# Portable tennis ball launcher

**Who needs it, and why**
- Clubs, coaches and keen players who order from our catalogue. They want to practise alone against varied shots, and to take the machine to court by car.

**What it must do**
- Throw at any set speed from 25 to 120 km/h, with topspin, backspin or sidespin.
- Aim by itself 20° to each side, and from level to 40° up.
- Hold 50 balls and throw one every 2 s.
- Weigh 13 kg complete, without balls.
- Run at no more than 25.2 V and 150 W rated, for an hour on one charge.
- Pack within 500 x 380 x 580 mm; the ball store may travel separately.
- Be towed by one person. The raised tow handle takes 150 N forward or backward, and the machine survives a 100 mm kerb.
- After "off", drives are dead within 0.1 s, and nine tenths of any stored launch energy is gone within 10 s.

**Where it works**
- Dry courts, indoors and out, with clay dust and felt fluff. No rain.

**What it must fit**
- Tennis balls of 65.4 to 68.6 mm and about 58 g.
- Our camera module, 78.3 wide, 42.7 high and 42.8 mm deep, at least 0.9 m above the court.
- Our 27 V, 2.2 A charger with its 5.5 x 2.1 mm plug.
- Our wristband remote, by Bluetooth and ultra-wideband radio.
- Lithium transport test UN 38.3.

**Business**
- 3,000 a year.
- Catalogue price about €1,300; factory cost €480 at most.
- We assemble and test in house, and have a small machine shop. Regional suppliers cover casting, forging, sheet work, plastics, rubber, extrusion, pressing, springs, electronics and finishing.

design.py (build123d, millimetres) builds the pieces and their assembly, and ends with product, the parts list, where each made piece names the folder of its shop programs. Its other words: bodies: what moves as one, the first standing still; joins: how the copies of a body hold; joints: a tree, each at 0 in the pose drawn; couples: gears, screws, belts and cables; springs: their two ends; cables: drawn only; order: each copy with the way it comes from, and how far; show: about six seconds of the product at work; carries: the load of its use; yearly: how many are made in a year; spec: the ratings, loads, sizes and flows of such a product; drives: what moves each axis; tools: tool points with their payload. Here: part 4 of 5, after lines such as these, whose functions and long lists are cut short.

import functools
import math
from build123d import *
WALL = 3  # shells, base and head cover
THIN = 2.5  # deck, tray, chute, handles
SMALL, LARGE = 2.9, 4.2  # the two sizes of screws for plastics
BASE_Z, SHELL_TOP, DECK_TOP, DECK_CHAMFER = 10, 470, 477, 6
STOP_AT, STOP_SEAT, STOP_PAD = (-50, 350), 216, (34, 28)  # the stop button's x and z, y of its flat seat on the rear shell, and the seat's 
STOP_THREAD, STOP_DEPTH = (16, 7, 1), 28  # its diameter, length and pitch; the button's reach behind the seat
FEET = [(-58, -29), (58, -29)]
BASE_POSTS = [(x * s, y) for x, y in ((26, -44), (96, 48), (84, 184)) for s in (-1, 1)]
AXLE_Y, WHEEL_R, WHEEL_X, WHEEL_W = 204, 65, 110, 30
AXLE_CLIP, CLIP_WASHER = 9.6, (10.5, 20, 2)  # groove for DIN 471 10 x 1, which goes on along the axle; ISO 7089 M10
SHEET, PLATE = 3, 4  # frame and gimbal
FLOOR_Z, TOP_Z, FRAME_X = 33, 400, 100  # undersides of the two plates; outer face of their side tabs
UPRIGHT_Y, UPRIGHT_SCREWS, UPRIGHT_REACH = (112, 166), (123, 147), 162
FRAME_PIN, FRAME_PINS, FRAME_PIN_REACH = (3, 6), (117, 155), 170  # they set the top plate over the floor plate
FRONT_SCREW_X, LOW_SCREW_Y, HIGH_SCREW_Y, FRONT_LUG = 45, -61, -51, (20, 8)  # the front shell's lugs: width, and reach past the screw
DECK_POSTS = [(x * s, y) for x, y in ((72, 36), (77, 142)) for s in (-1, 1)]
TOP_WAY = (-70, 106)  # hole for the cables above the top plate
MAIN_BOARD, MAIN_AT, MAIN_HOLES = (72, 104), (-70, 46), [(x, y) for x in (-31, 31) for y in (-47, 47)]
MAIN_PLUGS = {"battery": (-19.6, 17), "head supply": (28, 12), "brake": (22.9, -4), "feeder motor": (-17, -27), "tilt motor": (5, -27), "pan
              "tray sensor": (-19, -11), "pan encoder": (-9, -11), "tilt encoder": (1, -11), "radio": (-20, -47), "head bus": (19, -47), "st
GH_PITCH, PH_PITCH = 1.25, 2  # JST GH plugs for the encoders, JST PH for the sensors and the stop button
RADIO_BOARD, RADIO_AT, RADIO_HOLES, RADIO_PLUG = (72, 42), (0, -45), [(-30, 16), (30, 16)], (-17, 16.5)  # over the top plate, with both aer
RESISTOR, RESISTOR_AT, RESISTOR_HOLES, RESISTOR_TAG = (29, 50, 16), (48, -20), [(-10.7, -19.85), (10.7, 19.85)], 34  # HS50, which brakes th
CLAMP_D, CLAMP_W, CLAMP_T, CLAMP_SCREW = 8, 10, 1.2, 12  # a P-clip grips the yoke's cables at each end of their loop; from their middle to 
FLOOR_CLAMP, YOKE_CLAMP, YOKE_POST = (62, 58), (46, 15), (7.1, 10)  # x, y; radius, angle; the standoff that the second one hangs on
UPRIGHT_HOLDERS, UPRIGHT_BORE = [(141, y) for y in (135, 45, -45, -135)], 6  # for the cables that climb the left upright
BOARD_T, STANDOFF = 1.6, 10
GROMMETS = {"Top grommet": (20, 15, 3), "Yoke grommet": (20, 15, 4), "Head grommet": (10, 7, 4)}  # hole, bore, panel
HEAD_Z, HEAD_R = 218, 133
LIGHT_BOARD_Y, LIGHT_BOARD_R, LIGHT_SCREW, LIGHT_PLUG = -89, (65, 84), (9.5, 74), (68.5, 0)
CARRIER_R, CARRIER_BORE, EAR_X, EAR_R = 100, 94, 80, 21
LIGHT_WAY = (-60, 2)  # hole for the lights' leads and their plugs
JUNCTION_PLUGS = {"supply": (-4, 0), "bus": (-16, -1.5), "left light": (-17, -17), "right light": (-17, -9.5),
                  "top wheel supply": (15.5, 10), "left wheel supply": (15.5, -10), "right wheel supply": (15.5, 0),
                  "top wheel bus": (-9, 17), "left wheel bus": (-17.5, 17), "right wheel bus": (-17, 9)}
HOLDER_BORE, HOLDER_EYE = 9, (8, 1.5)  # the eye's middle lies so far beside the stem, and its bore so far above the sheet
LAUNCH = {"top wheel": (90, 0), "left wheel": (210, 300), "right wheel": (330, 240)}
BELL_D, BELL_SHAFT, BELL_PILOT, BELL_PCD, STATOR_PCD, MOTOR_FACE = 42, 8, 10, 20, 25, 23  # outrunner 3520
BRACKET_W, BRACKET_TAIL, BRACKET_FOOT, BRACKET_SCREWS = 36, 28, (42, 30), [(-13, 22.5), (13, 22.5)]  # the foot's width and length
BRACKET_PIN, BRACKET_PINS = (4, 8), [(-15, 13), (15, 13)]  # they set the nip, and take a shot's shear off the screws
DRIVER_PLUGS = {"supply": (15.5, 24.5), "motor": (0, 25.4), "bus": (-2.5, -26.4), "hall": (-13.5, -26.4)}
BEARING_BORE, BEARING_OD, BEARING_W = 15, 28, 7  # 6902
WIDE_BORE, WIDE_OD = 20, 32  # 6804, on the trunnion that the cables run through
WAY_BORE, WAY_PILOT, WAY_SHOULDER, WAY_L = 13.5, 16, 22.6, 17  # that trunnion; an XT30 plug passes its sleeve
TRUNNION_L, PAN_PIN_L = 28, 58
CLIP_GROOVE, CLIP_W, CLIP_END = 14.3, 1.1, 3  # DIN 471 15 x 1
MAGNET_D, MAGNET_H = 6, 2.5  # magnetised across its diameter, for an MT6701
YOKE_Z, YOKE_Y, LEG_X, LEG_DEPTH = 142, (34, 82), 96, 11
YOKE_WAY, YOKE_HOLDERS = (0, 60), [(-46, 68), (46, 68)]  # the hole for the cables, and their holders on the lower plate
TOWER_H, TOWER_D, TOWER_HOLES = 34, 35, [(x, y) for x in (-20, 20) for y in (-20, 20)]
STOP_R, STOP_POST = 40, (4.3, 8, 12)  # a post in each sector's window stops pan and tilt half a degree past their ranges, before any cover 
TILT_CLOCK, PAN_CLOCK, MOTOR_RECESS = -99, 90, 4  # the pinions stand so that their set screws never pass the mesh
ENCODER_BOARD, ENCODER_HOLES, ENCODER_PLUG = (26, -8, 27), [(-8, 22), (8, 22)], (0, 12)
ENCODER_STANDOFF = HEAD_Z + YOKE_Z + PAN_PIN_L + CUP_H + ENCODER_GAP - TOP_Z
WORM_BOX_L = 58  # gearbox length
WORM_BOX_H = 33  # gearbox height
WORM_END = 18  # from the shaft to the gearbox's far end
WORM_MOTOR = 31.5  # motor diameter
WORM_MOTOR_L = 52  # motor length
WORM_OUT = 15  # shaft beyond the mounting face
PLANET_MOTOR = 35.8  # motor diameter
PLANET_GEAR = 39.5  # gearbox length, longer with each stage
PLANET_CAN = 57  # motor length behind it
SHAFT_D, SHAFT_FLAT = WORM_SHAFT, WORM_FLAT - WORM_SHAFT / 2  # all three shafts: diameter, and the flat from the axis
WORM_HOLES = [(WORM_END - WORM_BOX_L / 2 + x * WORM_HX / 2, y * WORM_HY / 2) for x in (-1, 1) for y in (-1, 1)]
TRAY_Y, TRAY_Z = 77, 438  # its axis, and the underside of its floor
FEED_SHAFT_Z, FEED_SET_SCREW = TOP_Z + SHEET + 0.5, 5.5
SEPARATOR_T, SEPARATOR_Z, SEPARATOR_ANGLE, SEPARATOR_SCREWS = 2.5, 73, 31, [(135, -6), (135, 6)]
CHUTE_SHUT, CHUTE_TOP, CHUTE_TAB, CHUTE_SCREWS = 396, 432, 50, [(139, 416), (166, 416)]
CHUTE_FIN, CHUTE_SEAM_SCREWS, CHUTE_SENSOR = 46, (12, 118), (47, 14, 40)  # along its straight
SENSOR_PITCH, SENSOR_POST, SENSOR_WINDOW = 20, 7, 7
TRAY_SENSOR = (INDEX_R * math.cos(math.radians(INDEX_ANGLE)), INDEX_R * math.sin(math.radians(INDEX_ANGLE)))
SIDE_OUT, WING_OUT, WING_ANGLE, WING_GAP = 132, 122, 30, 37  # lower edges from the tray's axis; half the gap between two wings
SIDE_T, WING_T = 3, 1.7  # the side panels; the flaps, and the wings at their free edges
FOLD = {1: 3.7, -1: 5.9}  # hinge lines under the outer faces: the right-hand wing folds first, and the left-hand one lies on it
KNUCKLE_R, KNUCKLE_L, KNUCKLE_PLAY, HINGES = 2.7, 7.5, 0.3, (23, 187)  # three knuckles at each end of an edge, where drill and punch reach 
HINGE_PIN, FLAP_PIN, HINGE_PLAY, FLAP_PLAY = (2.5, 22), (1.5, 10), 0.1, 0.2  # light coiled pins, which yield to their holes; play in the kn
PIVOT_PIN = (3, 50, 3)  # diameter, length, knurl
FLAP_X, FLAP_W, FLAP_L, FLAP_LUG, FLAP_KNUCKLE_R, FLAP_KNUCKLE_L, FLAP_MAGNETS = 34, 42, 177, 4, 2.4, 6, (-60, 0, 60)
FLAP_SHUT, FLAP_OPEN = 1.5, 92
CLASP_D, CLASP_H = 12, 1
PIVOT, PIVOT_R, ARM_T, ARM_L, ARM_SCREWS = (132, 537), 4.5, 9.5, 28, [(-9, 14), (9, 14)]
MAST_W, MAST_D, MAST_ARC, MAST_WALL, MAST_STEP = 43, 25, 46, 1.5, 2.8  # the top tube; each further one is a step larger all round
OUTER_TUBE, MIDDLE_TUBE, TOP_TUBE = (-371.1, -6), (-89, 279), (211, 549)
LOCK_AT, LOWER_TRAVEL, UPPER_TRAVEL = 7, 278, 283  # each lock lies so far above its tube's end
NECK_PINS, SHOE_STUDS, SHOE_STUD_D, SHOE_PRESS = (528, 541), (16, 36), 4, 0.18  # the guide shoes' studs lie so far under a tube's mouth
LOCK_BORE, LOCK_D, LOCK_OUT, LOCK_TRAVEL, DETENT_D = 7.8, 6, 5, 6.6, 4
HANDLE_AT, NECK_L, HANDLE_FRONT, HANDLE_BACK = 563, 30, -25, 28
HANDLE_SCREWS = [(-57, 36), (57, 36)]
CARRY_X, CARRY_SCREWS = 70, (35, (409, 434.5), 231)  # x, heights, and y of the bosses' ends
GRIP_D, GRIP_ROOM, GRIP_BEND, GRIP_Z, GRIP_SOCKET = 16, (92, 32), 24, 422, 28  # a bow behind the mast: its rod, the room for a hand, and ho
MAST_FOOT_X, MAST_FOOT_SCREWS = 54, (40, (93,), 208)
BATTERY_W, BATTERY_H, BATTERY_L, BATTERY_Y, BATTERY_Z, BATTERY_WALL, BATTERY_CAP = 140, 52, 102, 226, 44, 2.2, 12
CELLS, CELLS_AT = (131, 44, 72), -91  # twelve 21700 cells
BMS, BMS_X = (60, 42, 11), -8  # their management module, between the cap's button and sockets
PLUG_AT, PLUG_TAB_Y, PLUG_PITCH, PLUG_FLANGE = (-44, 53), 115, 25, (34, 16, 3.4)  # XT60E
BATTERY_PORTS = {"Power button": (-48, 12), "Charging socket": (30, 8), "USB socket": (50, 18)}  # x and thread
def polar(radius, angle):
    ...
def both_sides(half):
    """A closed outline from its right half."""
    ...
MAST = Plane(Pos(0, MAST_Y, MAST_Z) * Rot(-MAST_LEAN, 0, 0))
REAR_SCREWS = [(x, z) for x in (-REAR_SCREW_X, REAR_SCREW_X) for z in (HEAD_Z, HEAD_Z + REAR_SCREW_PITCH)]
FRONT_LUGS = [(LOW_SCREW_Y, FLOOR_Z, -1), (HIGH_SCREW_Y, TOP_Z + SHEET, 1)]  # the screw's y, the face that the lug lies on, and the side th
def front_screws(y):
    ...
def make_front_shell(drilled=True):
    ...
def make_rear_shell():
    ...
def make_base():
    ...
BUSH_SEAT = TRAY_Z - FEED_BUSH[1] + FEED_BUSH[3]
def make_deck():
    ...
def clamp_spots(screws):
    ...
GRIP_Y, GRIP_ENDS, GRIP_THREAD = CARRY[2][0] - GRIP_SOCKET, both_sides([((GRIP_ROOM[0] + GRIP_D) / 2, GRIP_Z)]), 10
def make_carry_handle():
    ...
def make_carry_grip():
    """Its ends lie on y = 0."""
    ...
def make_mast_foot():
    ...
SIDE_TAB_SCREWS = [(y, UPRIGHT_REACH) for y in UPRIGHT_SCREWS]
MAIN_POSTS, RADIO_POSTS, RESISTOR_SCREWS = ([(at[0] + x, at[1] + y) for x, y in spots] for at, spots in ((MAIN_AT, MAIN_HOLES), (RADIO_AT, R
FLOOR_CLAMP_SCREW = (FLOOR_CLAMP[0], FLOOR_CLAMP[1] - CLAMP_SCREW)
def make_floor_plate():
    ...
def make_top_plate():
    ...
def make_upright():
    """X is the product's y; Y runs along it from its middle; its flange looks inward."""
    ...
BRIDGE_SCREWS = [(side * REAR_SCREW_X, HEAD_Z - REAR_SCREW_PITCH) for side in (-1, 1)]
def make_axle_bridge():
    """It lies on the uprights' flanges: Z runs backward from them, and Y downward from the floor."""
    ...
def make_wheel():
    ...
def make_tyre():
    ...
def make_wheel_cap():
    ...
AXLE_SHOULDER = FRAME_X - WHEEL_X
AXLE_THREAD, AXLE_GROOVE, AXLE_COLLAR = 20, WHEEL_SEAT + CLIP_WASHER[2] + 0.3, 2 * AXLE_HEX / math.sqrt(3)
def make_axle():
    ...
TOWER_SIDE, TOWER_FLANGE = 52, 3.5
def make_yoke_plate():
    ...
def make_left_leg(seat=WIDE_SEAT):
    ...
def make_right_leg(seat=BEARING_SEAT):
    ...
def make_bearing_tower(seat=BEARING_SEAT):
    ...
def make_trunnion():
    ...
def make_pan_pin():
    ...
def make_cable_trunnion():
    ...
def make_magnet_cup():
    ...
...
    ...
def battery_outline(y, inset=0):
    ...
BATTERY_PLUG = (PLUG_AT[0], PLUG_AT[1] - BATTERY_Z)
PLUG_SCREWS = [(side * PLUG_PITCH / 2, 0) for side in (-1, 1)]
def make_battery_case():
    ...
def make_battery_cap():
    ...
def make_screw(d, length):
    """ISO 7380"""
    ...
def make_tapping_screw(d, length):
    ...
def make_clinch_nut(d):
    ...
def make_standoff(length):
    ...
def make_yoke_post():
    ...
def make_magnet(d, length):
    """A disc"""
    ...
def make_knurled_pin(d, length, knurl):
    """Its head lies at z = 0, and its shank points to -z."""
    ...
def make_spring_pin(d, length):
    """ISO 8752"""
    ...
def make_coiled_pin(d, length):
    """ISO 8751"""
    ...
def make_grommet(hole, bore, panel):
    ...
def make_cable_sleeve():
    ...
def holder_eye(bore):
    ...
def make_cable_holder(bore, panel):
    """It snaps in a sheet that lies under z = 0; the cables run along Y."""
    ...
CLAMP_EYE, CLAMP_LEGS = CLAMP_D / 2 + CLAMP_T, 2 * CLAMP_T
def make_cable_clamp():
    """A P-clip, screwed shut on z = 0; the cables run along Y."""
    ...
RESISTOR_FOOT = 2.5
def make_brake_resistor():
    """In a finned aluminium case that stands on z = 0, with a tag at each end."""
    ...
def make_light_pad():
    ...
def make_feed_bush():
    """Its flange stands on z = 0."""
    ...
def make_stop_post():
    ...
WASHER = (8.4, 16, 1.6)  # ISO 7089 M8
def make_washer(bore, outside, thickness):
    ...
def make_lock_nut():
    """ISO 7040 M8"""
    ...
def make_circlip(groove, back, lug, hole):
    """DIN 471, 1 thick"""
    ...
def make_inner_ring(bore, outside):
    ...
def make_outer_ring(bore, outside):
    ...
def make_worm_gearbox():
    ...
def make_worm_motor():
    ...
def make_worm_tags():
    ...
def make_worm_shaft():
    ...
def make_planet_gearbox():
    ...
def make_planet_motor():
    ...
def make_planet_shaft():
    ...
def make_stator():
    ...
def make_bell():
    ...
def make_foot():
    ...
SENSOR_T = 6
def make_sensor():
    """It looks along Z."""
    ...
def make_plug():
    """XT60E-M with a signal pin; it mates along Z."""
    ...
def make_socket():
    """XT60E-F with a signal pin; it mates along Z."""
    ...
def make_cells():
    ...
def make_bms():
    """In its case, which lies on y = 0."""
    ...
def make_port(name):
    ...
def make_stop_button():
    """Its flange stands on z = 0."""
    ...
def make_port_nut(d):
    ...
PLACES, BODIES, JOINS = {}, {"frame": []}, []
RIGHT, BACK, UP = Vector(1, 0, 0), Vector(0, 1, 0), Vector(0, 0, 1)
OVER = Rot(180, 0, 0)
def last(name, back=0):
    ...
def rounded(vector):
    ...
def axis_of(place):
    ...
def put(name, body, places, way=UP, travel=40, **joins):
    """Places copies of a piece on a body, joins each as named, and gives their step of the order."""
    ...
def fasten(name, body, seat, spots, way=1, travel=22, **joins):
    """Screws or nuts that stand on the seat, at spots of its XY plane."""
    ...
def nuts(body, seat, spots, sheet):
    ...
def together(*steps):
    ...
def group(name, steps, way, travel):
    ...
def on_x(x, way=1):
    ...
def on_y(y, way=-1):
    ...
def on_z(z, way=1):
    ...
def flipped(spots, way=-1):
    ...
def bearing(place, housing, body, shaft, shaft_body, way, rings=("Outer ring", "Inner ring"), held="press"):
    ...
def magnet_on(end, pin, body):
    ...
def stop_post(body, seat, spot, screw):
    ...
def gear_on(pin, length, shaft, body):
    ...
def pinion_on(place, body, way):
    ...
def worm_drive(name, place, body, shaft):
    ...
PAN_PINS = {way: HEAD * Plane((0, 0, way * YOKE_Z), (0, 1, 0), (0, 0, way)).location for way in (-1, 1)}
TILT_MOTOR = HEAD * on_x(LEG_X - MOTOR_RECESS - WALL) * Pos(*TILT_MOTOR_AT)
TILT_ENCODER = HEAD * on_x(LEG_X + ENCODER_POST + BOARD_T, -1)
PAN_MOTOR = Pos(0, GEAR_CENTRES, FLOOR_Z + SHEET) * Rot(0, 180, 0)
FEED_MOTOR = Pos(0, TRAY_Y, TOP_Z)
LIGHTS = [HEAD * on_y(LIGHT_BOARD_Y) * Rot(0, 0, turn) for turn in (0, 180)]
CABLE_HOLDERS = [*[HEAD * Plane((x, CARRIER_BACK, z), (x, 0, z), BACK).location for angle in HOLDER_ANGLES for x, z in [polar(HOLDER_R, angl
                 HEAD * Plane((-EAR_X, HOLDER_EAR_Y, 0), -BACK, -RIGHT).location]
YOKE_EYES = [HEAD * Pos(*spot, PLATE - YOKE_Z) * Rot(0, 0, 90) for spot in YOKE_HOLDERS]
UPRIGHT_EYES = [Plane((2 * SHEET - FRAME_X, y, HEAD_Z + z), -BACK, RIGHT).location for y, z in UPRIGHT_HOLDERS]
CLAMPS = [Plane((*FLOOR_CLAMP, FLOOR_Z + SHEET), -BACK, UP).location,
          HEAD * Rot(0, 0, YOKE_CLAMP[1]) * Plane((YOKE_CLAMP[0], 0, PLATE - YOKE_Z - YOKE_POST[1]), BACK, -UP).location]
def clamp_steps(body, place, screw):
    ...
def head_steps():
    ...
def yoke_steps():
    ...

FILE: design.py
def cover_steps():
    cover = [put("Head cover", "head", HEAD), put("Chin", "head", HEAD, BACK, glue="Head cover-1"), put("Diffuser", "head", LIGHTS, BACK, glue="Head cover-1"),
             put("Light board", "head", [place * Pos(0, 0, -BOARD_T) for place in LIGHTS], BACK),
             fasten("Screw 2.9x9.5", "head", HEAD * on_y(LIGHT_BOARD_Y + BOARD_T, 1), both_sides(LIGHT_SCREWS))]
    return [put("Nozzle", "head", HEAD, -BACK, 80), *group("head cover", cover, -BACK, 180), fasten("Screw 4.2x16", "head", HEAD * on_y(CARRIER_BACK, 1), COVER_SCREWS_BEHIND)]


def tower_steps(name, place, seats, pin):
    steps = [put("Bearing tower", "frame", place)]
    steps += [bearing(place * Pos(0, 0, z), "Bearing tower", "frame", pin, "yoke", axis_of(place) * (1 if z else -1), held="glue") for z in seats]
    return [*group(name, steps, axis_of(place), 40), fasten("Screw M4x10", "frame", place * Pos(0, 0, TOWER_FLANGE), TOWER_HOLES)]


def road_wheel(way):
    return Pos(way * WHEEL_X, AXLE_Y, WHEEL_R) * Rot(0, way * 90, 0)


PAN_PINION = PAN_MOTOR * Rot(0, 0, PAN_CLOCK)
PLUG = Pos(PLUG_AT[0], PLUG_TAB_Y, PLUG_AT[1]) * Rot(-90, 0, 0)
MAIN, RADIO, BRAKE = Pos(*MAIN_AT, FLOOR_Z + STANDOFF), Pos(*RADIO_AT, TOP_Z + ENCODER_STANDOFF), Pos(*RESISTOR_AT, FLOOR_Z + SHEET)

def floor_steps():
    steps = [put("Floor plate", "frame", on_z(FLOOR_Z)), nuts("frame", on_z(FLOOR_Z, -1), flipped([*TOWER_HOLES, FLOOR_CLAMP_SCREW]), "Floor plate"),
             fasten("Clinch nut M3", "frame", on_z(FLOOR_Z, -1), flipped(RESISTOR_SCREWS), travel=6, press="Floor plate-1"),
             nuts("frame", on_z(FLOOR_Z + SHEET), [*BASE_POSTS, *front_screws(LOW_SCREW_Y), (0, STOP_R)], "Floor plate"),
             fasten("Standoff M3x10", "frame", on_z(FLOOR_Z), MAIN_POSTS, -1, 12, press="Floor plate-1"),
             put("Battery plug", "frame", PLUG, BACK), fasten("Screw M3x6", "frame", PLUG * Pos(0, 0, -SHEET) * OVER, PLUG_SCREWS),
             *tower_steps("lower tower", on_z(FLOOR_Z + SHEET), (0, TOWER_H - BEARING_W), "Pan pin-1"),
             worm_drive("Pan", PAN_MOTOR, "pan pinion", PAN_PINION), fasten("Screw M4x8", "frame", PAN_MOTOR * Pos(0, 0, SHEET), WORM_HOLES),
             put("Main board", "frame", MAIN), fasten("Screw M3x6", "frame", MAIN * Pos(0, 0, BOARD_T), MAIN_HOLES),
             put("Brake resistor", "frame", BRAKE), fasten("Screw M3x8", "frame", BRAKE * Pos(0, 0, RESISTOR_FOOT), RESISTOR_HOLES), *clamp_steps("frame", CLAMPS[0], "Screw M4x8")]
    return steps


def axle_steps():
    steps = [put("Axle bridge", "frame", Pos(0, UPRIGHT_Y[1]) * Rot(-90, 0, 0), BACK, 70), fasten("Screw M4x10", "frame", on_y(UPRIGHT_Y[1] + PLATE, 1), BRIDGE_SCREWS)]
    for way in (1, -1):
        inside = road_wheel(way) * Pos(0, 0, AXLE_SHOULDER - SHEET - PLATE) * OVER
        steps += [put("Axle", "frame", road_wheel(way), RIGHT * way), fasten("Washer M8", "frame", inside, [(0, 0)]), fasten("Lock nut M8", "frame", inside * Pos(0, 0, WASHER[2]), [(0, 0)])]
    return steps


PAN_ENCODER = on_z(TOP_Z + ENCODER_STANDOFF + BOARD_T, -1)
BALL_SENSOR = HEAD * CHUTE_SIDE.location * Pos(*CHUTE_SENSOR[1:], CHUTE_SENSOR[0]) * OVER
DECK_SENSOR = Pos(TRAY_SENSOR[0], TRAY_Y + TRAY_SENSOR[1], TRAY_Z - THIN - SENSOR_POST)
STOP_BUTTON = Pos(STOP_AT[0], 0, STOP_AT[1]) * on_y(STOP_SEAT, 1)


def sensor_steps(place):
    return [put("Sensor", "frame", place, -axis_of(place)), fasten("Screw 2.9x13", "frame", place * Pos(0, 0, -SENSOR_T) * OVER, [(0, side * SENSOR_PITCH / 2) for side in (-1, 1)])]


def tab_steps(side, plate):
    """Pins a plate's side tabs to the uprights, then screws them."""
    steps = []
    for count, way in enumerate((1, -1), 1):
        face = on_x(way * FRAME_X, way)
        steps += [fasten("Frame pin", "frame", face, [(way * y, HEAD_Z + side * FRAME_PIN_REACH) for y in FRAME_PINS], travel=10, press=[plate, f"Upright-{count}"]),
                  fasten("Screw M4x8", "frame", face, [(way * y, HEAD_Z + side * reach) for y, reach in SIDE_TAB_SCREWS])]
    return steps


def frame_steps():
    steps = [*gear_on(PAN_PINS[-1], PAN_PIN_L, "Pan pin-1", "yoke"), *pinion_on(PAN_PINION * Pos(0, 0, WORM_OUT + 0.5) * OVER, "pan pinion", -UP),
             *stop_post("frame", on_z(FLOOR_Z, -1), (0, STOP_R), "Screw M4x20")]
    for way in (1, -1):
        place = Plane((way * (FRAME_X - SHEET), 0, HEAD_Z), (0, 1, 0), (-way, 0, 0)).location
        upright = [put("Upright", "frame", place), nuts("frame", place * Pos(0, 0, SHEET), [(y, side * reach) for y, reach in SIDE_TAB_SCREWS for side in (-1, 1)], "Upright"),
                   nuts("frame", on_y(UPRIGHT_Y[1] - SHEET), [spot for spot in REAR_SCREWS + BRIDGE_SCREWS if spot[0] * way > 0], "Upright")]
        if way < 0:
            upright.append(put("Upright holder", "frame", UPRIGHT_EYES, RIGHT, 10, snap=last("Upright")))
        steps += group("right upright" if way > 0 else "left upright", upright, UP, 380)
    shaft = Pos(0, TRAY_Y, FEED_SHAFT_Z)
    top = [put("Top plate", "frame", on_z(TOP_Z)), nuts("frame", on_z(TOP_Z + SHEET), TOWER_HOLES, "Top plate"),
           nuts("frame", on_z(TOP_Z, -1), [*DECK_POSTS, *front_screws(HIGH_SCREW_Y)], "Top plate"), fasten("Top grommet", "frame", on_z(TOP_Z + SHEET), [TOP_WAY], travel=10),
           fasten("Standoff M3x25", "frame", on_z(TOP_Z), ENCODER_HOLES + RADIO_POSTS, -1, 27, press="Top plate-1"), *tower_steps("upper tower", on_z(TOP_Z, -1), (TOWER_H - BEARING_W,), "Pan pin-2"),
           worm_drive("Feeder", FEED_MOTOR, "rotor", FEED_MOTOR), fasten("Screw M4x8", "frame", FEED_MOTOR * Pos(0, 0, SHEET), WORM_HOLES),
           put("Feed shaft", "rotor", shaft),
           *[fasten("Set screw M5x6", "rotor", shaft * screw * Pos(0, 0, tip + 6), [(0, 0)], travel=8) for screw, tip in zip(FEED_SCREWS, (SHAFT_FLAT, SHAFT_D / 2))]]
    chute = [put("Right chute", "frame", HEAD), put("Left chute", "frame", HEAD, -RIGHT),
             fasten("Screw 2.9x9.5", "frame", HEAD * CHUTE_SIDE.location * Pos(0, 0, -THIN) * Rot(0, 180, 0), flipped(CHUTE_SEAM)), *sensor_steps(BALL_SENSOR)]
    return [*steps, *tab_steps(-1, "Floor plate-1"), *axle_steps(), *group("top plate", top, UP, 80), *tab_steps(1, "Top plate-1"),
            *magnet_on(PAN_PINS[1] * Pos(0, 0, PAN_PIN_L), "Pan pin-2", "yoke"),
            put("Encoder board", "frame", PAN_ENCODER), fasten("Screw M3x6", "frame", PAN_ENCODER * Rot(0, 180, 0), ENCODER_HOLES), *group("chute", chute, Vector(0, 1, 0.3), 220),
            *[fasten("Screw 4.2x13", "frame", on_x(way * (CHUTE_TAB + SHEET), way), flipped(CHUTE_SCREWS, way)) for way in (1, -1)]]


def shell_steps():
    here = Location()
    base = [put("Base", "frame", here), put("Foot", "frame", [Pos(*spot) for spot in FEET], -UP), fasten("Screw 4.2x13", "frame", on_z(BASE_Z / 2, -1), FEET)]
    back = [put("Rear shell", "frame", here), fasten("Stop button", "frame", STOP_BUTTON, [(0, 0)], travel=50),
            fasten("Panel nut M16", "frame", STOP_BUTTON * Pos(0, 0, -WALL) * OVER, [(0, 0)], travel=40)]
    deck = [put("Deck", "frame", here), fasten("Feed bush", "frame", Pos(0, TRAY_Y, BUSH_SEAT) * OVER, [(0, 0)], press="Deck-1"), *sensor_steps(DECK_SENSOR)]
    return [put("Front shell", "frame", here, -BACK, 260),
            *[fasten("Screw M4x10", "frame", on_z(z + way * WALL, way), front_screws(y)) for y, z, way in FRONT_LUGS],
            put("Radio board", "frame", RADIO, Vector(0, 0.4, 1), 60), fasten("Screw M3x6", "frame", RADIO * Pos(0, 0, BOARD_T), RADIO_HOLES),
            *group("base", base, -UP, 90), fasten("Screw M4x10", "frame", on_z(FLOOR_Z - WALL, -1), BASE_POSTS, travel=40),
            *group("rear shell", back, Vector(0, 1, 0.7), 260), fasten("Screw M4x10", "frame", on_y(UPRIGHT_Y[1] + WALL, 1), REAR_SCREWS, travel=60),
            *group("deck", deck, UP, 100), fasten("Screw M4x10", "frame", on_z(TOP_Z + 2 * SHEET), DECK_POSTS, travel=50)]


def road_wheel_steps(way, body):
    place, out = road_wheel(way), RIGHT * way
    return [*group(body, [put("Wheel", body, place), put("Tyre", body, place, out, overmould=last("Wheel"))], out, 50),
            put("Washer M10", "frame", place * Pos(0, 0, AXLE_GROOVE - CLIP_WASHER[2]), out, 20), put("Wheel circlip", "frame", place * Pos(0, 0, AXLE_GROOVE), out, 20),
            put("Wheel cap", body, place, out, snap=last("Tyre"))]


BATTERY = Pos(0, BATTERY_Y, BATTERY_Z)
CELLS_Y = CELLS_AT + CELLS[2] / 2
CELL_BLOCK = BATTERY * Pos(0, CELLS_Y, battery_outline(CELLS_Y, BATTERY_WALL)[1][0][1] + CELLS[1] / 2 + 0.02) * Rot(-0.6, 0, 0)


def battery_steps():
    socket = BATTERY * Pos(BATTERY_PLUG[0], BATTERY_WALL - BATTERY_L, BATTERY_PLUG[1]) * Rot(90, 0, 0)
    cap = [put("Battery cap", "frame", BATTERY, weld="Battery case-1")]
    for name, (x, d) in BATTERY_PORTS.items():
        cap += [fasten(name, "frame", BATTERY * on_y(0, 1), [(-x, 0)]), fasten(f"Panel nut M{d}", "frame", BATTERY * on_y(-BATTERY_WALL), [(x, 0)])]
    case = [put("Battery case", "frame", BATTERY, snap="Base-1"), put("Battery socket", "frame", socket, BACK, 120), fasten("Screw M3x6", "frame", socket * Pos(0, 0, BATTERY_WALL), PLUG_SCREWS),
            put("Cells", "frame", CELL_BLOCK, BACK, 100, glue="Battery case-1"), put("Battery manager", "frame", CELL_BLOCK * Pos(BMS_X, CELLS[2] / 2), BACK, glue="Cells-1")]
    return group("battery", [*case, *group("battery cap", cap, BACK, 30)], BACK, 130)


# Name, azimuth, hand, and how far its flap stands out
WINGS = {"right pack": [("front right", WING_ANGLE, 1, FLAP_SHUT), ("rear right", 180 - WING_ANGLE, -1, FLAP_OPEN)],
         "left pack": [("rear left", 180 + WING_ANGLE, 1, FLAP_OPEN), ("front left", -WING_ANGLE, -1, -FLAP_SHUT)]}
PACKS = {"right pack": 90, "left pack": 270}


def wing_line(azimuth, hand):
    return panel_frame(azimuth, WING_OUT) * hinge_line(wing_edge, FOLD[hand], hand)


def flap_place(azimuth, hand, out):
    line = Plane(panel_frame(azimuth, WING_OUT) * flap_line(hand) * Pos(0, FLAP_MIDDLE))
    inward = Vector(-math.copysign(1, line.origin.X), 0, 0)
    normal = inward.cross(line.y_dir)
    return Plane(line.origin, inward, normal * math.copysign(1, normal.dot(line.z_dir))).location * Rot(0, out, 0)


def hinge_pins(name, line, heads, body, tight):
    """One from below and one from above; heads: where along the line they end."""
    return [fasten(name, body, line * Pos(0, head) * Rot(-90 * way, 0, 0), [(0, 0)], travel=26, press=last(tight)) for head, way in zip(heads, (-1, 1))]


def pack_steps(pack):
    side, reach = panel_frame(PACKS[pack], SIDE_OUT), HINGE_PIN[1] / 2
    steps = [put("Side panel", pack, side), put("Hinge bracket", pack, side, axis_of(side)), fasten("Flush screw", pack, side * on_z(-SIDE_T, -1), ARM_SCREWS)]
    for name, azimuth, hand, out in WINGS[pack]:
        frame, flap, piece = panel_frame(azimuth, WING_OUT), flap_place(azimuth, hand, out), "Right wing" if hand > 0 else "Left wing"
        wing_steps = [put(piece, name + " wing", frame), put("Flap", name + " flap", flap, Plane(flap).x_dir), *hinge_pins("Flap pin", flap, (-FLAP_L / 2, FLAP_L / 2), name + " flap", "Flap"),
                      fasten("Flap magnet", name + " flap", flap * Pos(0, 0, -CLASP_H), [(FLAP_X, y) for y in FLAP_MAGNETS], travel=4, glue=last("Flap"))]
        steps += [*group(name + " wing", wing_steps, Plane(wing_line(azimuth, hand)).x_dir * hand, 40),
                  *hinge_pins("Hinge pin", wing_line(azimuth, hand), (HINGES[0] - reach, HINGES[1] + reach), name + " wing", piece)]
    pivot = Pos(math.copysign(PIVOT[0], side.position.X), TRAY_Y - PIVOT_PIN[1] / 2, PIVOT[1]) * Rot(90, 0, 0)
    return [*group(pack, steps, UP, 220), put("Pivot pin", "frame", pivot, -BACK, 55, press="Tray-1")]


def hopper_steps():
    steps = [put("Tray", "frame", TRAY, rests="Deck-1"), put("Rotor", "rotor", TRAY, UP, 110, rests="Feed shaft-1"), put("Separator", "frame", TRAY * Pos(0, 0, SEPARATOR_Z)),
             together(*[fasten("Screw 2.9x9.5", "frame", TRAY * seat * Pos(0, 0, SEPARATOR_T), SEPARATOR_SCREWS) for seat in SEPARATOR_SEATS])]
    return group("hopper", [*steps, *pack_steps("right pack"), *pack_steps("left pack")], UP, 80)


def lock_place(height):
    return MAST.location * Pos(0, 0, height) * Rot(0, 90, 0)


STAGES = (("Upper", "top stage"), ("Lower", "middle stage"))  # what their pieces are named by, and their bodies


def glide_steps(step):
    (name, stage), end = STAGES[step], TUBES[step][0]
    seat = lock_place(end + LOCK_AT) * Pos(0, 0, tube_side(step) - MAST_WALL)
    return [put(name + " glide", stage, MAST.location * Pos(0, 0, end)), put("Lock spring", stage, seat * Pos(0, 0, -LOCK_DEPTH), RIGHT), put("Lock pin", name.lower() + " lock", seat, RIGHT)]


def glide_pin(step, tube):
    name, stage = STAGES[step]
    return fasten("Neck pin", stage, MAST.location * on_x(-tube_side(step), -1), [(0, TUBES[step][0] + LOCK_AT)], travel=14, press=[tube, name + " glide-1"])


def lined_tube(step, name, body):
    """A tube with its two shoes, which go in at its mouth and are pressed outward into their holes."""
    shoe, steps = STAGES[step - 1][0] + " shoe", [put(name, body, MAST.location)]
    for way, turn in ((1, 0), (-1, 180)):
        copies = put(shoe, body, MAST.location * Pos(0, 0, TUBES[step][1]) * Rot(0, 0, turn), press=last(name))["put"]
        steps.append({"put": copies, "path": [rounded(RIGHT * (-way * (MAST_WALL + 0.5))), rounded(MAST.z_dir * (shoe_length(step - 1) + 5))]})
    return steps


def over_locks(steps, *locks):
    """The steps, the last of them with those lock pins held in."""
    return [*steps[:-1], {**steps[-1], "aside": {f"Lock pin-{k}": rounded(RIGHT * -LOCK_TRAVEL) for k in locks}}]


def mast_steps():
    mast, along = MAST.location, MAST.z_dir
    grip, above = mast * Pos(0, 0, HANDLE_AT), lambda step: TOP_TUBE[1] - TUBES[step][0] + 10
    handle = [put("Handle front", "top stage", grip), put("Handle rear", "top stage", grip, MAST.y_dir), fasten("Screw 2.9x13", "top stage", grip * on_y(THIN, 1), HANDLE_SCREWS, travel=40),
              put("Bay cover", "top stage", grip, -MAST.y_dir, snap="Handle front-1")]
    inner = [*over_locks([*glide_steps(0), put("Top tube", "top stage", mast, along, 30)], 1), glide_pin(0, "Top tube-1"),
             *over_locks(group("middle tube", lined_tube(1, "Middle tube", "middle stage"), along, above(1)), 1)]
    steps = [*glide_steps(1), *over_locks(group("inner tubes", inner, along, 30), 2), glide_pin(1, "Middle tube-1"),
             *over_locks(group("outer tube", lined_tube(2, "Outer tube", "frame"), along, above(2)), 1, 2), *group("handle", handle, along, 50),
             *[fasten("Neck pin", "top stage", mast * on_x(way * tube_side(0), way), [(0, place) for place in NECK_PINS], travel=14, press="Top tube-1") for way in (1, -1)]]
    steps = group("mast", steps, BACK, 120)
    carry = [put("Carry handle", "frame", Location()), put("Carry grip", "frame", Pos(0, GRIP_Y, GRIP_Z), BACK), fasten("Screw M4x10", "frame", on_y(GRIP_Y - THIN), GRIP_ENDS)]
    screws = lambda seats: fasten("Screw 4.2x13", "frame", on_y(seats[2] + THIN, 1), clamp_spots(seats), travel=90)
    return [*steps, *group("carry handle", carry, BACK, 90), screws(CARRY_SCREWS), put("Mast foot", "frame", Location(), BACK, 90), screws(MAST_FOOT_SCREWS)]


GIMBAL = group("gimbal", [*head_steps(), *yoke_steps(), *cover_steps()], UP, 90)
ORDER = [*floor_steps(), *GIMBAL, *frame_steps(), *shell_steps(), *road_wheel_steps(1, "right road wheel"), *road_wheel_steps(-1, "left road wheel"),
         *hopper_steps(), *mast_steps(), *battery_steps()]


# Cables. A way is a list of (body, corner) or (body, corner, radius); its corners are rounded to a little over three diameters at least


THREE_WIRES = ((-1, "red"), (0, "white"), (1, "black"))


def on(body, place, *corners):
    return [(body, (place * Pos(*corner)).position) for corner in corners]


def cable(d, colour, way):
    (first, start), (final, end) = way[0][:2], way[-1][:2]
    through = [[first, rounded(start), rounded((way[1][1] - start).normalized())]]
    for (_, before, *_), (body, corner, *radius), (_, after, *_) in zip(way, way[1:], way[2:]):
        into, out = (corner - before).normalized(), (after - corner).normalized()
        leg = max([3.15 * d, *radius]) * math.tan(math.radians(into.get_angle(out)) / 2)
        through += [[body, rounded(corner - into * leg), rounded(into)], [body, rounded(corner + out * leg), rounded(out)]] if leg > 0.1 else [[body, rounded(corner), rounded(out)]]
    return {"d": d, "finish": colour + " rubber", "through": [*through, [final, rounded(end), rounded((end - way[-2][1]).normalized())]]}


def strand(way, offset, radius):
    """The way of one wire in a bundle whose middle bends at that radius; offset: where it lies in the bundle's first run."""
    offset = Vector(offset)
    corners = [(way[0][0], way[0][1] + offset)]
    for (_, before), (body, corner), (_, after) in zip(way, way[1:], way[2:]):
        into, out = (corner - before).normalized(), (after - corner).normalized()
        mitre, inward = offset.dot(out) / (1 + into.dot(out)), out - into * into.dot(out)
        corners.append((body, corner + offset - into * mitre, radius - offset.dot(inward) / max(inward.length, 0.001)))
        offset -= (into + out) * mitre
    return [*corners, (way[-1][0], way[-1][1] + offset)]


def pair(d, start, way, end, apart=(1, 1, 1)):
    """A red and a black wire side by side; start and end give the corners at the terminals for side 1 or -1."""
    shift = Vector(apart) * (0.36 * d)
    return [cable(d, colour, [*start(side), *[(body, corner + shift * side) for body, corner in way], *end(side)]) for side, colour in ((1, "red"), (-1, "black"))]


def three_wires(way, d=1.1):
    """Supply, signal and return side by side."""
    ends = {k: (way[a][1] - way[b][1]).normalized() for a, b in ((0, 1), (len(way) - 2, len(way) - 1)) for k in (a, b)}
    shift = Vector(1, 1, 1) * (0.7 * d)
    shifts = [shift - ends[k] * shift.dot(ends[k]) if k in ends else shift for k in range(len(way))]
    return [cable(d, colour, [(body, corner + by * side) for (body, corner), by in zip(way, shifts)]) for side, colour in THREE_WIRES]


def main_plug(name, rise, dx=0, dy=0):
    """From the main board upward."""
    x, y = MAIN_PLUGS[name]
    return on("frame", MAIN, (x + dx, y + dy, BOARD_T), (x + dx, y + dy, rise))


def flat_plug(name, reach, dy, rise=2.6):
    """From a plug that lies on the main board outward."""
    x, y = MAIN_PLUGS[name]
    return on("frame", MAIN, (x, y + dy, BOARD_T + rise), (x + reach, y + dy, BOARD_T + rise))


def driver_plug(wheel, name, rise, dx=0, dy=0):
    """From a driver board outward."""
    x, y = DRIVER_PLUGS[name]
    return on("head", HEAD * WHEEL_FRAMES[wheel].location * Pos(0, 0, MOTOR_FACE + STANDOFF), (x + dx, y + dy, BOARD_T), (x + dx, y + dy, rise))


def worm_tag(place, side):
    x = WORM_END - WORM_BOX_L - WORM_MOTOR_L - 7
    return on("frame", place, (x, side * WORM_MOTOR * 0.33, -WORM_BOX_H / 2), (x - 10 - 1.5 * side, side * WORM_MOTOR * 0.33, -WORM_BOX_H / 2))


def junction_plug(name, rise, dx=0, dy=0):
    """From the junction board backward."""
    x, y = JUNCTION_PLUGS[name]
    return on("head", HEAD * JUNCTION.location, (x + dx, y + dy, BOARD_T), (x + dx, y + dy, rise))


def in_holder(count, seat, way):
    """Through a cable holder's eye; seat: which of six places in it the cable takes."""
    (x, z), (dx, dz) = holder_eye(HOLDER_BORE), polar(2.6, 60 * seat)
    return on("head", CABLE_HOLDERS[count], *[(x + dx, along * way, z + dz) for along in (-7, 7)])


def light_lead(name, side):
    """Through the carrier's grommet to a light board; the right one's runs on round the nozzle."""
    (x, z), y = LIGHT_WAY, LIGHT_BOARD_Y + BOARD_T + 1.4
    arc = [(a, y + 1.5, b) for angle in range(160, 0, -20) for a, b in [polar(-x, angle)]]
    way = [(x + 1, y + 1.5, z + 1), *arc, (LIGHT_PLUG[0] - 12, y, 0)] if side > 0 else [(x - 0.5, y, 0)]
    return [*junction_plug(name, 13 + 2 * side), *on("head", HEAD, (x + side, CARRIER_BACK + 19 + 2 * side, z + side), *way, (side * (LIGHT_PLUG[0] - 2), y, 0))]

def cables():
    here, power, branch, motor, signal, thin = Location(), 3.4, 2.2, 1.8, 2.8, 2  # wires of 2.5, 1 and 0.5 mm2, five-core cable, phase wires and thin cables
    frame, yoke, head = (lambda *c: on("frame", here, *c)), (lambda *c: on("yoke", HEAD, *c)), (lambda *c: on("head", HEAD, *c))
    wire, end, low, high = 1.1, EAR_X + WAY_L, FLOOR_Z + SHEET + CLAMP_EYE, PLATE - YOKE_Z - YOKE_POST[1] - CLAMP_EYE
    through_eye = lambda body, place, bore, *along: on(body, place, *[(holder_eye(bore)[0], y, holder_eye(bore)[1]) for y in along])
    # The loop: along the floor plate through its clip, round on the right, through the yoke's clip and up through its grommet. The head's cables go on round the left leg and through the trunnion
    loop = [*frame((24, FLOOR_CLAMP[1], low), (*FLOOR_CLAMP, low), (120, FLOOR_CLAMP[1], low), (*polar(122, YOKE_CLAMP[1]), HEAD_Z + high)),
            *yoke(*[(*polar(YOKE_CLAMP[0] + beyond, YOKE_CLAMP[1]), high) for beyond in (CLAMP_W / 2, -16)], (*YOKE_WAY, high), (*YOKE_WAY, 19 - YOKE_Z))]
    to_head = [*loop, *through_eye("yoke", YOKE_EYES[0], HOLDER_BORE, -10, 12), *yoke((-78, 98, -116), (-105, 93, -92), (-104, 52, -40), (-end - 15, 22, -14), (-end - 15, 0, 0), (-end, 0, 0)), *head((4 - EAR_X, 0, 0), (-62, 0, 0))]
    in_loop = lambda way, across, up: strand(way, (0, across, up), 13)

    socket = flat_plug("battery", -45, 0, 4.2)
    inlet = [*on("frame", PLUG, (0, 0, -7), (0, 0, -22)), *frame((socket[1][1].X, PLUG_TAB_Y - 22, socket[1][1].Z)), *socket[::-1]]
    out = [cable(power, colour, strand(inlet, (3.6 * side, 0, 0), 14.5)) for side, colour in ((1, "red"), (-1, "black"))]
    out.append(cable(wire, "white", strand([*inlet[:-1], ("frame", inlet[-1][1] - RIGHT * 10)], (0, 0, 0), 14.5)))  # the run line
    for side, colour in ((1, "red"), (-1, "black")):
        start = [corner[:2] for corner in flat_plug("head supply", 36, -2.5 * side)]
        out.append(cable(power, colour, [*start, *in_loop(to_head, -1.72 * side, -1.5), *junction_plug("supply", 46, dy=2.5 * side)[::-1]]))
        way = frame((RESISTOR_AT[0], 33, 46)) if side > 0 else frame((29, 31, 46), (29, -64, 46), (RESISTOR_AT[0], -64, 44))
        out.append(cable(branch, colour, [*flat_plug("brake", 34, 2.5 * side), *way, *on("frame", BRAKE, (0, side * RESISTOR_TAG, RESISTOR[2] / 2))]))
    out.append(cable(signal, "grey", [*main_plug("head bus", 23), *frame((-38, 47, 62), (-4, 57, 52)), *in_loop(to_head, 0, 1.1)[:-1], *head((-62, 0, 5), (-56, -10, 24)), *junction_plug("bus", 34)[::-1]]))
    # A wheel's three leads share their holders: the top wheel's run over the carrier, the others' round its left ear and under it
    for count, wheel in enumerate(LAUNCH):
        for k, (d, colour, plug, side) in enumerate(((branch, "red", "supply", 1), (branch, "black", "supply", -1), (thin, "grey", "bus", 0))):
            seat, start = 3 * (count // 2) + k, junction_plug(f"{wheel} {plug}", 28 - 3 * (k // 2), -2.5 * side)
            (dx, dy), finish = polar(2.6, 60 * seat), driver_plug(wheel, plug, 20 - 6 * (k // 2), dy=-2.5 * side)[::-1]
            rim = lambda angle, radius, y: head(*[(x, y + dy, z) for x, z in [polar(radius + dx, angle)]])
            if count == 0:
                way = [*rim(121, 99, -64), *in_holder(0, seat, 1), *rim(89, 101, -68), *in_holder(1, seat, 1), *rim(52, 98, -58)]
            else:
                way = [*rim(164, 92, -56), *in_holder(3, seat, -1), *rim(197, 97, -68), *in_holder(2, seat, -1), *rim(246, 101, -66), *rim(262 + 6 * count, 98, -50)]
            out.append(cable(d, colour, [*start, *way, *finish]))
    out += [*three_wires(light_lead("left light", -1)), *three_wires(light_lead("right light", 1))]
    for wheel, place in WHEEL_FRAMES.items():  # the motors' leads lie on their brackets, and turn up round their ends
        at, level, turn = HEAD * place.location, MOTOR_FACE - thin / 2 - 0.1, BRACKET_TAIL + 6.5
        lead = lambda x: on("head", at, (x, math.sqrt((BELL_D / 2) ** 2 - x * x), level), (x, turn, level))
        for x, colour in ((-4, "yellow"), (0, "red"), (4, "blue")):
            out.append(cable(thin, colour, [*lead(x), *on("head", at, (x, turn + 5, MOTOR_FACE + STANDOFF + 24)), *driver_plug(wheel, "motor", 24, x)[::-1]]))
        out.append(cable(thin, "grey", [*lead(-10), *on("head", at, (-10, turn + 5, MOTOR_FACE + STANDOFF + 15)), *driver_plug(wheel, "hall", 15)[::-1]]))

    tilt_tag = lambda side: on("yoke", TILT_MOTOR, *[(side * PLANET_MOTOR * 0.33, 0, -PLANET_GEAR - PLANET_CAN - past) for past in (18, 5)])
    for side, colour in ((1, "red"), (-1, "black")):
        start = [*main_plug("tilt motor", 18, dy=1.25 * side), *frame((-41, 52 + 2 * side, 58), (-4, 58 + 3.5 * side, 50))]
        out.append(cable(motor, colour, [*start, *in_loop(loop, 2.3 * side, 1.3), *yoke((-26, 74 + side, -112)), *tilt_tag(side)]))
    out += pair(motor, lambda side: worm_tag(PAN_MOTOR, side), frame((110, 67, 40), (-27, 67, 40), (-32, 68, 57)), lambda side: main_plug("pan motor", 13, dy=1.25 * side)[::-1])

    encoder = lambda body, place, reach, dx: on(body, place, (dx, ENCODER_PLUG[1] + 2, -1.4), (dx, reach, -2 - reach / 8))
    through_top = lambda dx, dy: frame(*[(TOP_WAY[0] + dx, TOP_WAY[1] + dy, TOP_Z + up) for up in (20, -12)])

    def down(top, seat, plug):
        """Down the left upright through its holders from one of them on, and forward over the main board; seat: where it lies in them."""
        (dx, dy), eyes = seat, [corner for place in UPRIGHT_EYES[top:] for corner in through_eye("frame", place, UPRIGHT_BORE, *((-14, 8) if place is UPRIGHT_EYES[top] else (0,)))]
        way = [*eyes, ("frame", eyes[-1][1] - UP * (19 + dy))]
        return [*[(body, corner + (dx, dy, 0)) for body, corner in way], *frame((-89.5 + dx, 105, 64 - dy), (-100 + dx, 92, 65 - dy), (-100 + dx, 56, 65 - dy)), *plug[::-1]]

    for side, colour in THREE_WIRES:
        start = [*main_plug("tilt encoder", 15, GH_PITCH * side), *frame((-44, 50 + 1.2 * side, 55), (-4, 58 + 1.2 * side, 55))]
        over = [corner for corner in through_eye("yoke", YOKE_EYES[1] * Pos(1.2 * side, 0), HOLDER_BORE, 8, -8)]
        beside = yoke(*[(x + 0.8 * side, y + 0.8 * side, z + 0.8 * side) for x, y, z in ((62, 96, -116), (62, 97, -84), (70, 97, -30), (107, 90, 0), (117, 34, 24))])
        out.append(cable(wire, colour, [*start, *in_loop(loop, 1.15 * side, 3.2 - 0.3 * abs(side)), *over, *beside, *encoder("yoke", TILT_ENCODER, 30, GH_PITCH * side)[::-1]]))
        sensors = (("pan encoder", GH_PITCH, 0, [*encoder("frame", PAN_ENCODER, 38, GH_PITCH * side), *through_top(1.2 * side, 0)]),
                   ("tray sensor", PH_PITCH, 0, [*on("frame", DECK_SENSOR, *[(x, 1.2 * side, -SENSOR_T / 2) for x in (-5, -52)]), *through_top(1.2 * side, 2)]),
                   ("ball sensor", PH_PITCH, 1, [*on("frame", BALL_SENSOR, *[(x, 1.2 * side, -SENSOR_T / 2) for x in (5, 22)]), *frame((50, 172, 250 + 1.2 * side), (-40, 172, 280 + 1.2 * side))]))
        for row, (name, pitch, top, way) in enumerate(sensors):
            out.append(cable(wire, colour, [*way, *down(top, (1.1 * side, 1.1 * row - 0.1), main_plug(name, 24 - 2 * row, pitch * side))]))
    for side, colour in ((1, "red"), (-1, "black")):
        way = frame((-110.5 - 1.5 * side, 104 + side, 376), (-90 - side, 104 + side, 374))
        out.append(cable(motor, colour, [*worm_tag(FEED_MOTOR, -side), *way, *down(0, (-1.7 * side, -1.2), main_plug("feeder motor", 19, dy=1.25 * side))]))
        way = on("frame", STOP_BUTTON, *[(-2 * side, 0, -STOP_DEPTH - past) for past in (0, 14)])
        out.append(cable(wire, "white", [*way, *down(1, (2.2 * side, 0.4), main_plug("stop button", 22, PH_PITCH / 2 * side))]))
    start = on("frame", RADIO, *[(RADIO_PLUG[0], RADIO_PLUG[1] + back, BOARD_T + 2) for back in (2, 16)])
    out.append(cable(thin, "grey", [*start, *frame((-52, 44, TOP_Z + 16)), *through_top(0, -2.5), *down(0, (0, -1.9), main_plug("radio", 26))]))

    # In the battery: flat straps from the cells to their manager and from that to the socket, with the run line between them, and the leads of button and sockets
    pack, strap, lead, rear, over = (lambda *c: on("frame", CELL_BLOCK, *c)), 0.8, 1.3, CELLS[2] / 2, CELLS[1] / 2 + 0.7
    for side, colour in THREE_WIRES:
        x, turn, socket = BATTERY_PLUG[0] - 3.6 * side, rear + BMS[2] + 2.6, BATTERY_WALL - BATTERY_L + 5
        out.append(cable(strap, colour, [*pack((x + 14, rear + BMS[2], 17), (x + 14, turn, 17), (x + 14, turn, over), (x, socket - CELLS_Y, over)), *on("frame", BATTERY, (x, socket, BATTERY_PLUG[1] + 4.1))]))
    for side, colour in ((1, "red"), (-1, "black")):
        edge = BMS_X + BMS[0] / 2
        out.append(cable(strap, colour, pack((edge + 6, rear, 15 * side), (edge + 6, rear + 6, 15 * side), (edge, rear + 6, 15 * side))))
        for count, (x, _) in enumerate(BATTERY_PORTS.values()):
            z, y, edge = (1 + count // 2 * 3) * side, CELLS_AT + CELLS[2] + 1.5, BMS_X + math.copysign(BMS[0] / 2, x)
            out.append(cable(lead, colour, on("frame", BATTERY, (x, -13, z), (x, y, z), (edge, y, z))))
    return out


if __name__ == "__main__":
    assembly = Compound(children=[
        *[at * piece for piece in [make_front_shell()] for at in PLACES["Front shell"]],  # Front shell
        *[at * piece for piece in [make_rear_shell()] for at in PLACES["Rear shell"]],  # Rear shell
        *[at * piece for piece in [make_base()] for at in PLACES["Base"]],  # Base
        *[at * piece for piece in [make_deck()] for at in PLACES["Deck"]],  # Deck
        *[at * piece for piece in [make_carry_handle()] for at in PLACES["Carry handle"]],  # Carry handle
        *[at * piece for piece in [make_carry_grip()] for at in PLACES["Carry grip"]],  # Carry grip
        *[at * piece for piece in [make_mast_foot()] for at in PLACES["Mast foot"]],  # Mast foot
        *[at * piece for piece in [make_floor_plate()] for at in PLACES["Floor plate"]],  # Floor plate
        *[at * piece for piece in [make_top_plate()] for at in PLACES["Top plate"]],  # Top plate
        *[at * piece for piece in [make_upright()] for at in PLACES["Upright"]],  # Upright
        *[at * piece for piece in [make_axle_bridge()] for at in PLACES["Axle bridge"]],  # Axle bridge
        *[at * piece for piece in [make_wheel()] for at in PLACES["Wheel"]],  # Wheel
        *[at * piece for piece in [make_tyre()] for at in PLACES["Tyre"]],  # Tyre
        *[at * piece for piece in [make_wheel_cap()] for at in PLACES["Wheel cap"]],  # Wheel cap
        *[at * piece for piece in [make_axle()] for at in PLACES["Axle"]],  # Axle
        *[at * piece for piece in [make_yoke_plate()] for at in PLACES["Yoke plate"]],  # Yoke plate
        *[at * piece for piece in [make_left_leg()] for at in PLACES["Left leg"]],  # Left leg
        *[at * piece for piece in [make_right_leg()] for at in PLACES["Right leg"]],  # Right leg
        *[at * piece for piece in [make_bearing_tower()] for at in PLACES["Bearing tower"]],  # Bearing tower
        *[at * piece for piece in [make_trunnion()] for at in PLACES["Trunnion"]],  # Trunnion
        *[at * piece for piece in [make_cable_trunnion()] for at in PLACES["Cable trunnion"]],  # Cable trunnion
        *[at * piece for piece in [make_magnet_cup()] for at in PLACES["Magnet cup"]],  # Magnet cup
        *[at * piece for piece in [make_pan_pin()] for at in PLACES["Pan pin"]],  # Pan pin
        *[at * piece for piece in [make_sector()] for at in PLACES["Sector"]],  # Sector
        *[at * piece for piece in [make_pinion()] for at in PLACES["Pinion"]],  # Pinion
        *[at * piece for piece in [make_encoder_board()] for at in PLACES["Encoder board"]],  # Encoder board
        *[at * piece for piece in [make_driver_board()] for at in PLACES["Driver board"]],  # Driver board
        *[at * piece for piece in [make_junction_board()] for at in PLACES["Junction board"]],  # Junction board
        *[at * piece for piece in [make_main_board()] for at in PLACES["Main board"]],  # Main board
        *[at * piece for piece in [make_radio_board()] for at in PLACES["Radio board"]],  # Radio board
        *[at * piece for piece in [make_carrier()] for at in PLACES["Carrier"]],  # Carrier
        *[at * piece for piece in [make_motor_bracket()] for at in PLACES["Motor bracket"]],  # Motor bracket
        *[at * piece for piece in [make_launch_hub()] for at in PLACES["Launch hub"]],  # Launch hub
        *[at * piece for piece in [make_tread()] for at in PLACES["Tread"]],  # Tread
        *[at * piece for piece in [make_head_cover()] for at in PLACES["Head cover"]],  # Head cover
        *[at * piece for piece in [make_chin()] for at in PLACES["Chin"]],  # Chin
        *[at * piece for piece in [make_nozzle()] for at in PLACES["Nozzle"]],  # Nozzle
        *[at * piece for piece in [make_diffuser()] for at in PLACES["Diffuser"]],  # Diffuser
        *[at * piece for piece in [make_light_board()] for at in PLACES["Light board"]],  # Light board
        *[at * piece for piece in [make_right_chute()] for at in PLACES["Right chute"]],  # Right chute
        *[at * piece for piece in [make_left_chute()] for at in PLACES["Left chute"]],  # Left chute
        *[at * piece for piece in [make_feed_shaft()] for at in PLACES["Feed shaft"]],  # Feed shaft
        *[at * piece for piece in [make_tray()] for at in PLACES["Tray"]],  # Tray
        *[at * piece for piece in [make_rotor()] for at in PLACES["Rotor"]],  # Rotor
        *[at * piece for piece in [make_separator()] for at in PLACES["Separator"]],  # Separator
        *[at * piece for piece in [make_side_panel()] for at in PLACES["Side panel"]],  # Side panel
        *[at * piece for piece in [make_right_wing()] for at in PLACES["Right wing"]],  # Right wing
        *[at * piece for piece in [make_left_wing()] for at in PLACES["Left wing"]],  # Left wing
        *[at * piece for piece in [make_flap()] for at in PLACES["Flap"]],  # Flap
        *[at * piece for piece in [make_hinge_bracket()] for at in PLACES["Hinge bracket"]],  # Hinge bracket
        *[at * piece for piece in [make_top_tube()] for at in PLACES["Top tube"]],  # Top tube
        *[at * piece for piece in [make_middle_tube()] for at in PLACES["Middle tube"]],  # Middle tube
        *[at * piece for piece in [make_outer_tube()] for at in PLACES["Outer tube"]],  # Outer tube
        *[at * piece for piece in [make_upper_shoe()] for at in PLACES["Upper shoe"]],  # Upper shoe
        *[at * piece for piece in [make_lower_shoe()] for at in PLACES["Lower shoe"]],  # Lower shoe
        *[at * piece for piece in [make_upper_glide()] for at in PLACES["Upper glide"]],  # Upper glide
        *[at * piece for piece in [make_lower_glide()] for at in PLACES["Lower glide"]],  # Lower glide
        *[at * piece for piece in [make_lock_pin()] for at in PLACES["Lock pin"]],  # Lock pin
        *[at * piece for piece in [make_lock_spring()] for at in PLACES["Lock spring"]],  # Lock spring
        *[at * piece for piece in [make_handle_front()] for at in PLACES["Handle front"]],  # Handle front
        *[at * piece for piece in [make_handle_rear()] for at in PLACES["Handle rear"]],  # Handle rear
        *[at * piece for piece in [make_bay_cover()] for at in PLACES["Bay cover"]],  # Bay cover
        *[at * piece for piece in [make_battery_case()] for at in PLACES["Battery case"]],  # Battery case
        *[at * piece for piece in [make_battery_cap()] for at in PLACES["Battery cap"]],  # Battery cap
        *[at * piece for piece in [make_worm_gearbox()] for at in PLACES["Pan gearbox"]],  # Pan gearbox
        *[at * piece for piece in [make_worm_motor()] for at in PLACES["Pan motor"]],  # Pan motor
        *[at * piece for piece in [make_worm_tags()] for at in PLACES["Pan motor tags"]],  # Pan motor tags
        *[at * piece for piece in [make_worm_shaft()] for at in PLACES["Pan motor shaft"]],  # Pan motor shaft
        *[at * piece for piece in [make_worm_gearbox()] for at in PLACES["Feeder gearbox"]],  # Feeder gearbox
        *[at * piece for piece in [make_worm_motor()] for at in PLACES["Feeder motor"]],  # Feeder motor
        *[at * piece for piece in [make_worm_tags()] for at in PLACES["Feeder motor tags"]],  # Feeder motor tags
        *[at * piece for piece in [make_worm_shaft()] for at in PLACES["Feeder motor shaft"]],  # Feeder motor shaft
        *[at * piece for piece in [make_planet_gearbox()] for at in PLACES["Tilt gearbox"]],  # Tilt gearbox
        *[at * piece for piece in [make_planet_motor()] for at in PLACES["Tilt motor"]],  # Tilt motor
        *[at * piece for piece in [make_planet_shaft()] for at in PLACES["Tilt motor shaft"]],  # Tilt motor shaft
        *[at * piece for piece in [make_stator()] for at in PLACES["Launch stator"]],  # Launch stator
        *[at * piece for piece in [make_bell()] for at in PLACES["Launch bell"]],  # Launch bell
        *[at * piece for piece in [make_inner_ring(BEARING_BORE, BEARING_OD)] for at in PLACES["Inner ring"]],  # Inner ring
        *[at * piece for piece in [make_outer_ring(BEARING_BORE, BEARING_OD)] for at in PLACES["Outer ring"]],  # Outer ring
        *[at * piece for piece in [make_inner_ring(WIDE_BORE, WIDE_OD)] for at in PLACES["Wide inner ring"]],  # Wide inner ring
        *[at * piece for piece in [make_outer_ring(WIDE_BORE, WIDE_OD)] for at in PLACES["Wide outer ring"]],  # Wide outer ring
        *[at * piece for piece in [make_feed_bush()] for at in PLACES["Feed bush"]],  # Feed bush
        *[at * piece for piece in [make_stop_post()] for at in PLACES["Stop post"]],  # Stop post
        *[at * piece for piece in [make_circlip(CLIP_GROOVE, 2.2, 3.6, 1.7)] for at in PLACES["Circlip"]],  # Circlip
        *[at * piece for piece in [make_circlip(AXLE_CLIP, 1.8, 3.3, 1.5)] for at in PLACES["Wheel circlip"]],  # Wheel circlip
        *[at * piece for piece in [make_magnet(MAGNET_D, MAGNET_H)] for at in PLACES["Encoder magnet"]],  # Encoder magnet
        *[at * piece for piece in [make_magnet(CLASP_D, CLASP_H)] for at in PLACES["Flap magnet"]],  # Flap magnet
        *[at * piece for piece in [make_sensor()] for at in PLACES["Sensor"]],  # Sensor
        *[at * piece for piece in [make_foot()] for at in PLACES["Foot"]],  # Foot
        *[at * piece for piece in [make_cells()] for at in PLACES["Cells"]],  # Cells
        *[at * piece for piece in [make_bms()] for at in PLACES["Battery manager"]],  # Battery manager
        *[at * piece for piece in [make_plug()] for at in PLACES["Battery plug"]],  # Battery plug
        *[at * piece for piece in [make_socket()] for at in PLACES["Battery socket"]],  # Battery socket
        *[at * piece for piece in [make_port("Power button")] for at in PLACES["Power button"]],  # Power button
        *[at * piece for piece in [make_port("Charging socket")] for at in PLACES["Charging socket"]],  # Charging socket
        *[at * piece for piece in [make_port("USB socket")] for at in PLACES["USB socket"]],  # USB socket
        *[at * piece for piece in [make_port_nut(8)] for at in PLACES["Panel nut M8"]],  # Panel nut M8
        *[at * piece for piece in [make_port_nut(12)] for at in PLACES["Panel nut M12"]],  # Panel nut M12
        *[at * piece for piece in [make_port_nut(18)] for at in PLACES["Panel nut M18"]],  # Panel nut M18
        *[at * piece for piece in [make_stop_button()] for at in PLACES["Stop button"]],  # Stop button
        *[at * piece for piece in [make_port_nut(16)] for at in PLACES["Panel nut M16"]],  # Panel nut M16
        *[at * piece for piece in [make_coiled_pin(*HINGE_PIN)] for at in PLACES["Hinge pin"]],  # Hinge pin
        *[at * piece for piece in [make_coiled_pin(*FLAP_PIN)] for at in PLACES["Flap pin"]],  # Flap pin
        *[at * piece for piece in [make_knurled_pin(*PIVOT_PIN)] for at in PLACES["Pivot pin"]],  # Pivot pin
        *[at * piece for piece in [make_spring_pin(*NECK_PIN)] for at in PLACES["Neck pin"]],  # Neck pin
        *[at * piece for piece in [make_spring_pin(*FRAME_PIN)] for at in PLACES["Frame pin"]],  # Frame pin
        *[at * piece for piece in [make_spring_pin(*BRACKET_PIN)] for at in PLACES["Bracket pin"]],  # Bracket pin
        *[at * piece for piece in [make_cable_sleeve()] for at in PLACES["Cable sleeve"]],  # Cable sleeve
        *[at * piece for piece in [make_cable_holder(HOLDER_BORE, PLATE)] for at in PLACES["Cable holder"]],  # Cable holder
        *[at * piece for piece in [make_cable_holder(UPRIGHT_BORE, SHEET)] for at in PLACES["Upright holder"]],  # Upright holder
        *[at * piece for piece in [make_cable_clamp()] for at in PLACES["Cable clamp"]],  # Cable clamp
        *[at * piece for piece in [make_brake_resistor()] for at in PLACES["Brake resistor"]],  # Brake resistor
        *[at * piece for piece in [make_light_pad()] for at in PLACES["Light pad"]],  # Light pad
        *[at * piece for piece in [make_grommet(*GROMMETS["Top grommet"])] for at in PLACES["Top grommet"]],  # Top grommet
        *[at * piece for piece in [make_grommet(*GROMMETS["Yoke grommet"])] for at in PLACES["Yoke grommet"]],  # Yoke grommet
        *[at * piece for piece in [make_grommet(*GROMMETS["Head grommet"])] for at in PLACES["Head grommet"]],  # Head grommet
        *[at * piece for piece in [make_clinch_nut(4)] for at in PLACES["Clinch nut"]],  # Clinch nut
        *[at * piece for piece in [make_clinch_nut(3)] for at in PLACES["Clinch nut M3"]],  # Clinch nut M3
        *[at * piece for piece in [make_lock_nut()] for at in PLACES["Lock nut M8"]],  # Lock nut M8
        *[at * piece for piece in [make_washer(*WASHER)] for at in PLACES["Washer M8"]],  # Washer M8
        *[at * piece for piece in [make_washer(*CLIP_WASHER)] for at in PLACES["Washer M10"]],  # Washer M10
        *[at * piece for piece in [make_standoff(STANDOFF)] for at in PLACES["Standoff M3x10"]],  # Standoff M3x10
        *[at * piece for piece in [make_standoff(ENCODER_STANDOFF)] for at in PLACES["Standoff M3x25"]],  # Standoff M3x25
        *[at * piece for piece in [make_yoke_post()] for at in PLACES["Standoff M4x10"]],  # Standoff M4x10
        *[at * piece for piece in [make_screw(3, 6)] for at in PLACES["Screw M3x6"]],  # Screw M3x6
        *[at * piece for piece in [make_screw(3, 8)] for at in PLACES["Screw M3x8"]],  # Screw M3x8
        *[at * piece for piece in [make_screw(4, 8)] for at in PLACES["Screw M4x8"]],  # Screw M4x8
        *[at * piece for piece in [make_screw(4, 10)] for at in PLACES["Screw M4x10"]],  # Screw M4x10
        *[at * piece for piece in [make_screw(4, 20)] for at in PLACES["Screw M4x20"]],  # Screw M4x20
        *[at * piece for piece in [make_tapping_screw(SMALL, 9.5)] for at in PLACES["Screw 2.9x9.5"]],  # Screw 2.9x9.5
        *[at * piece for piece in [make_tapping_screw(SMALL, 13)] for at in PLACES["Screw 2.9x13"]],  # Screw 2.9x13
        *[at * piece for piece in [make_tapping_screw(LARGE, 13)] for at in PLACES["Screw 4.2x13"]],  # Screw 4.2x13
        *[at * piece for piece in [make_tapping_screw(LARGE, 16)] for at in PLACES["Screw 4.2x16"]],  # Screw 4.2x16
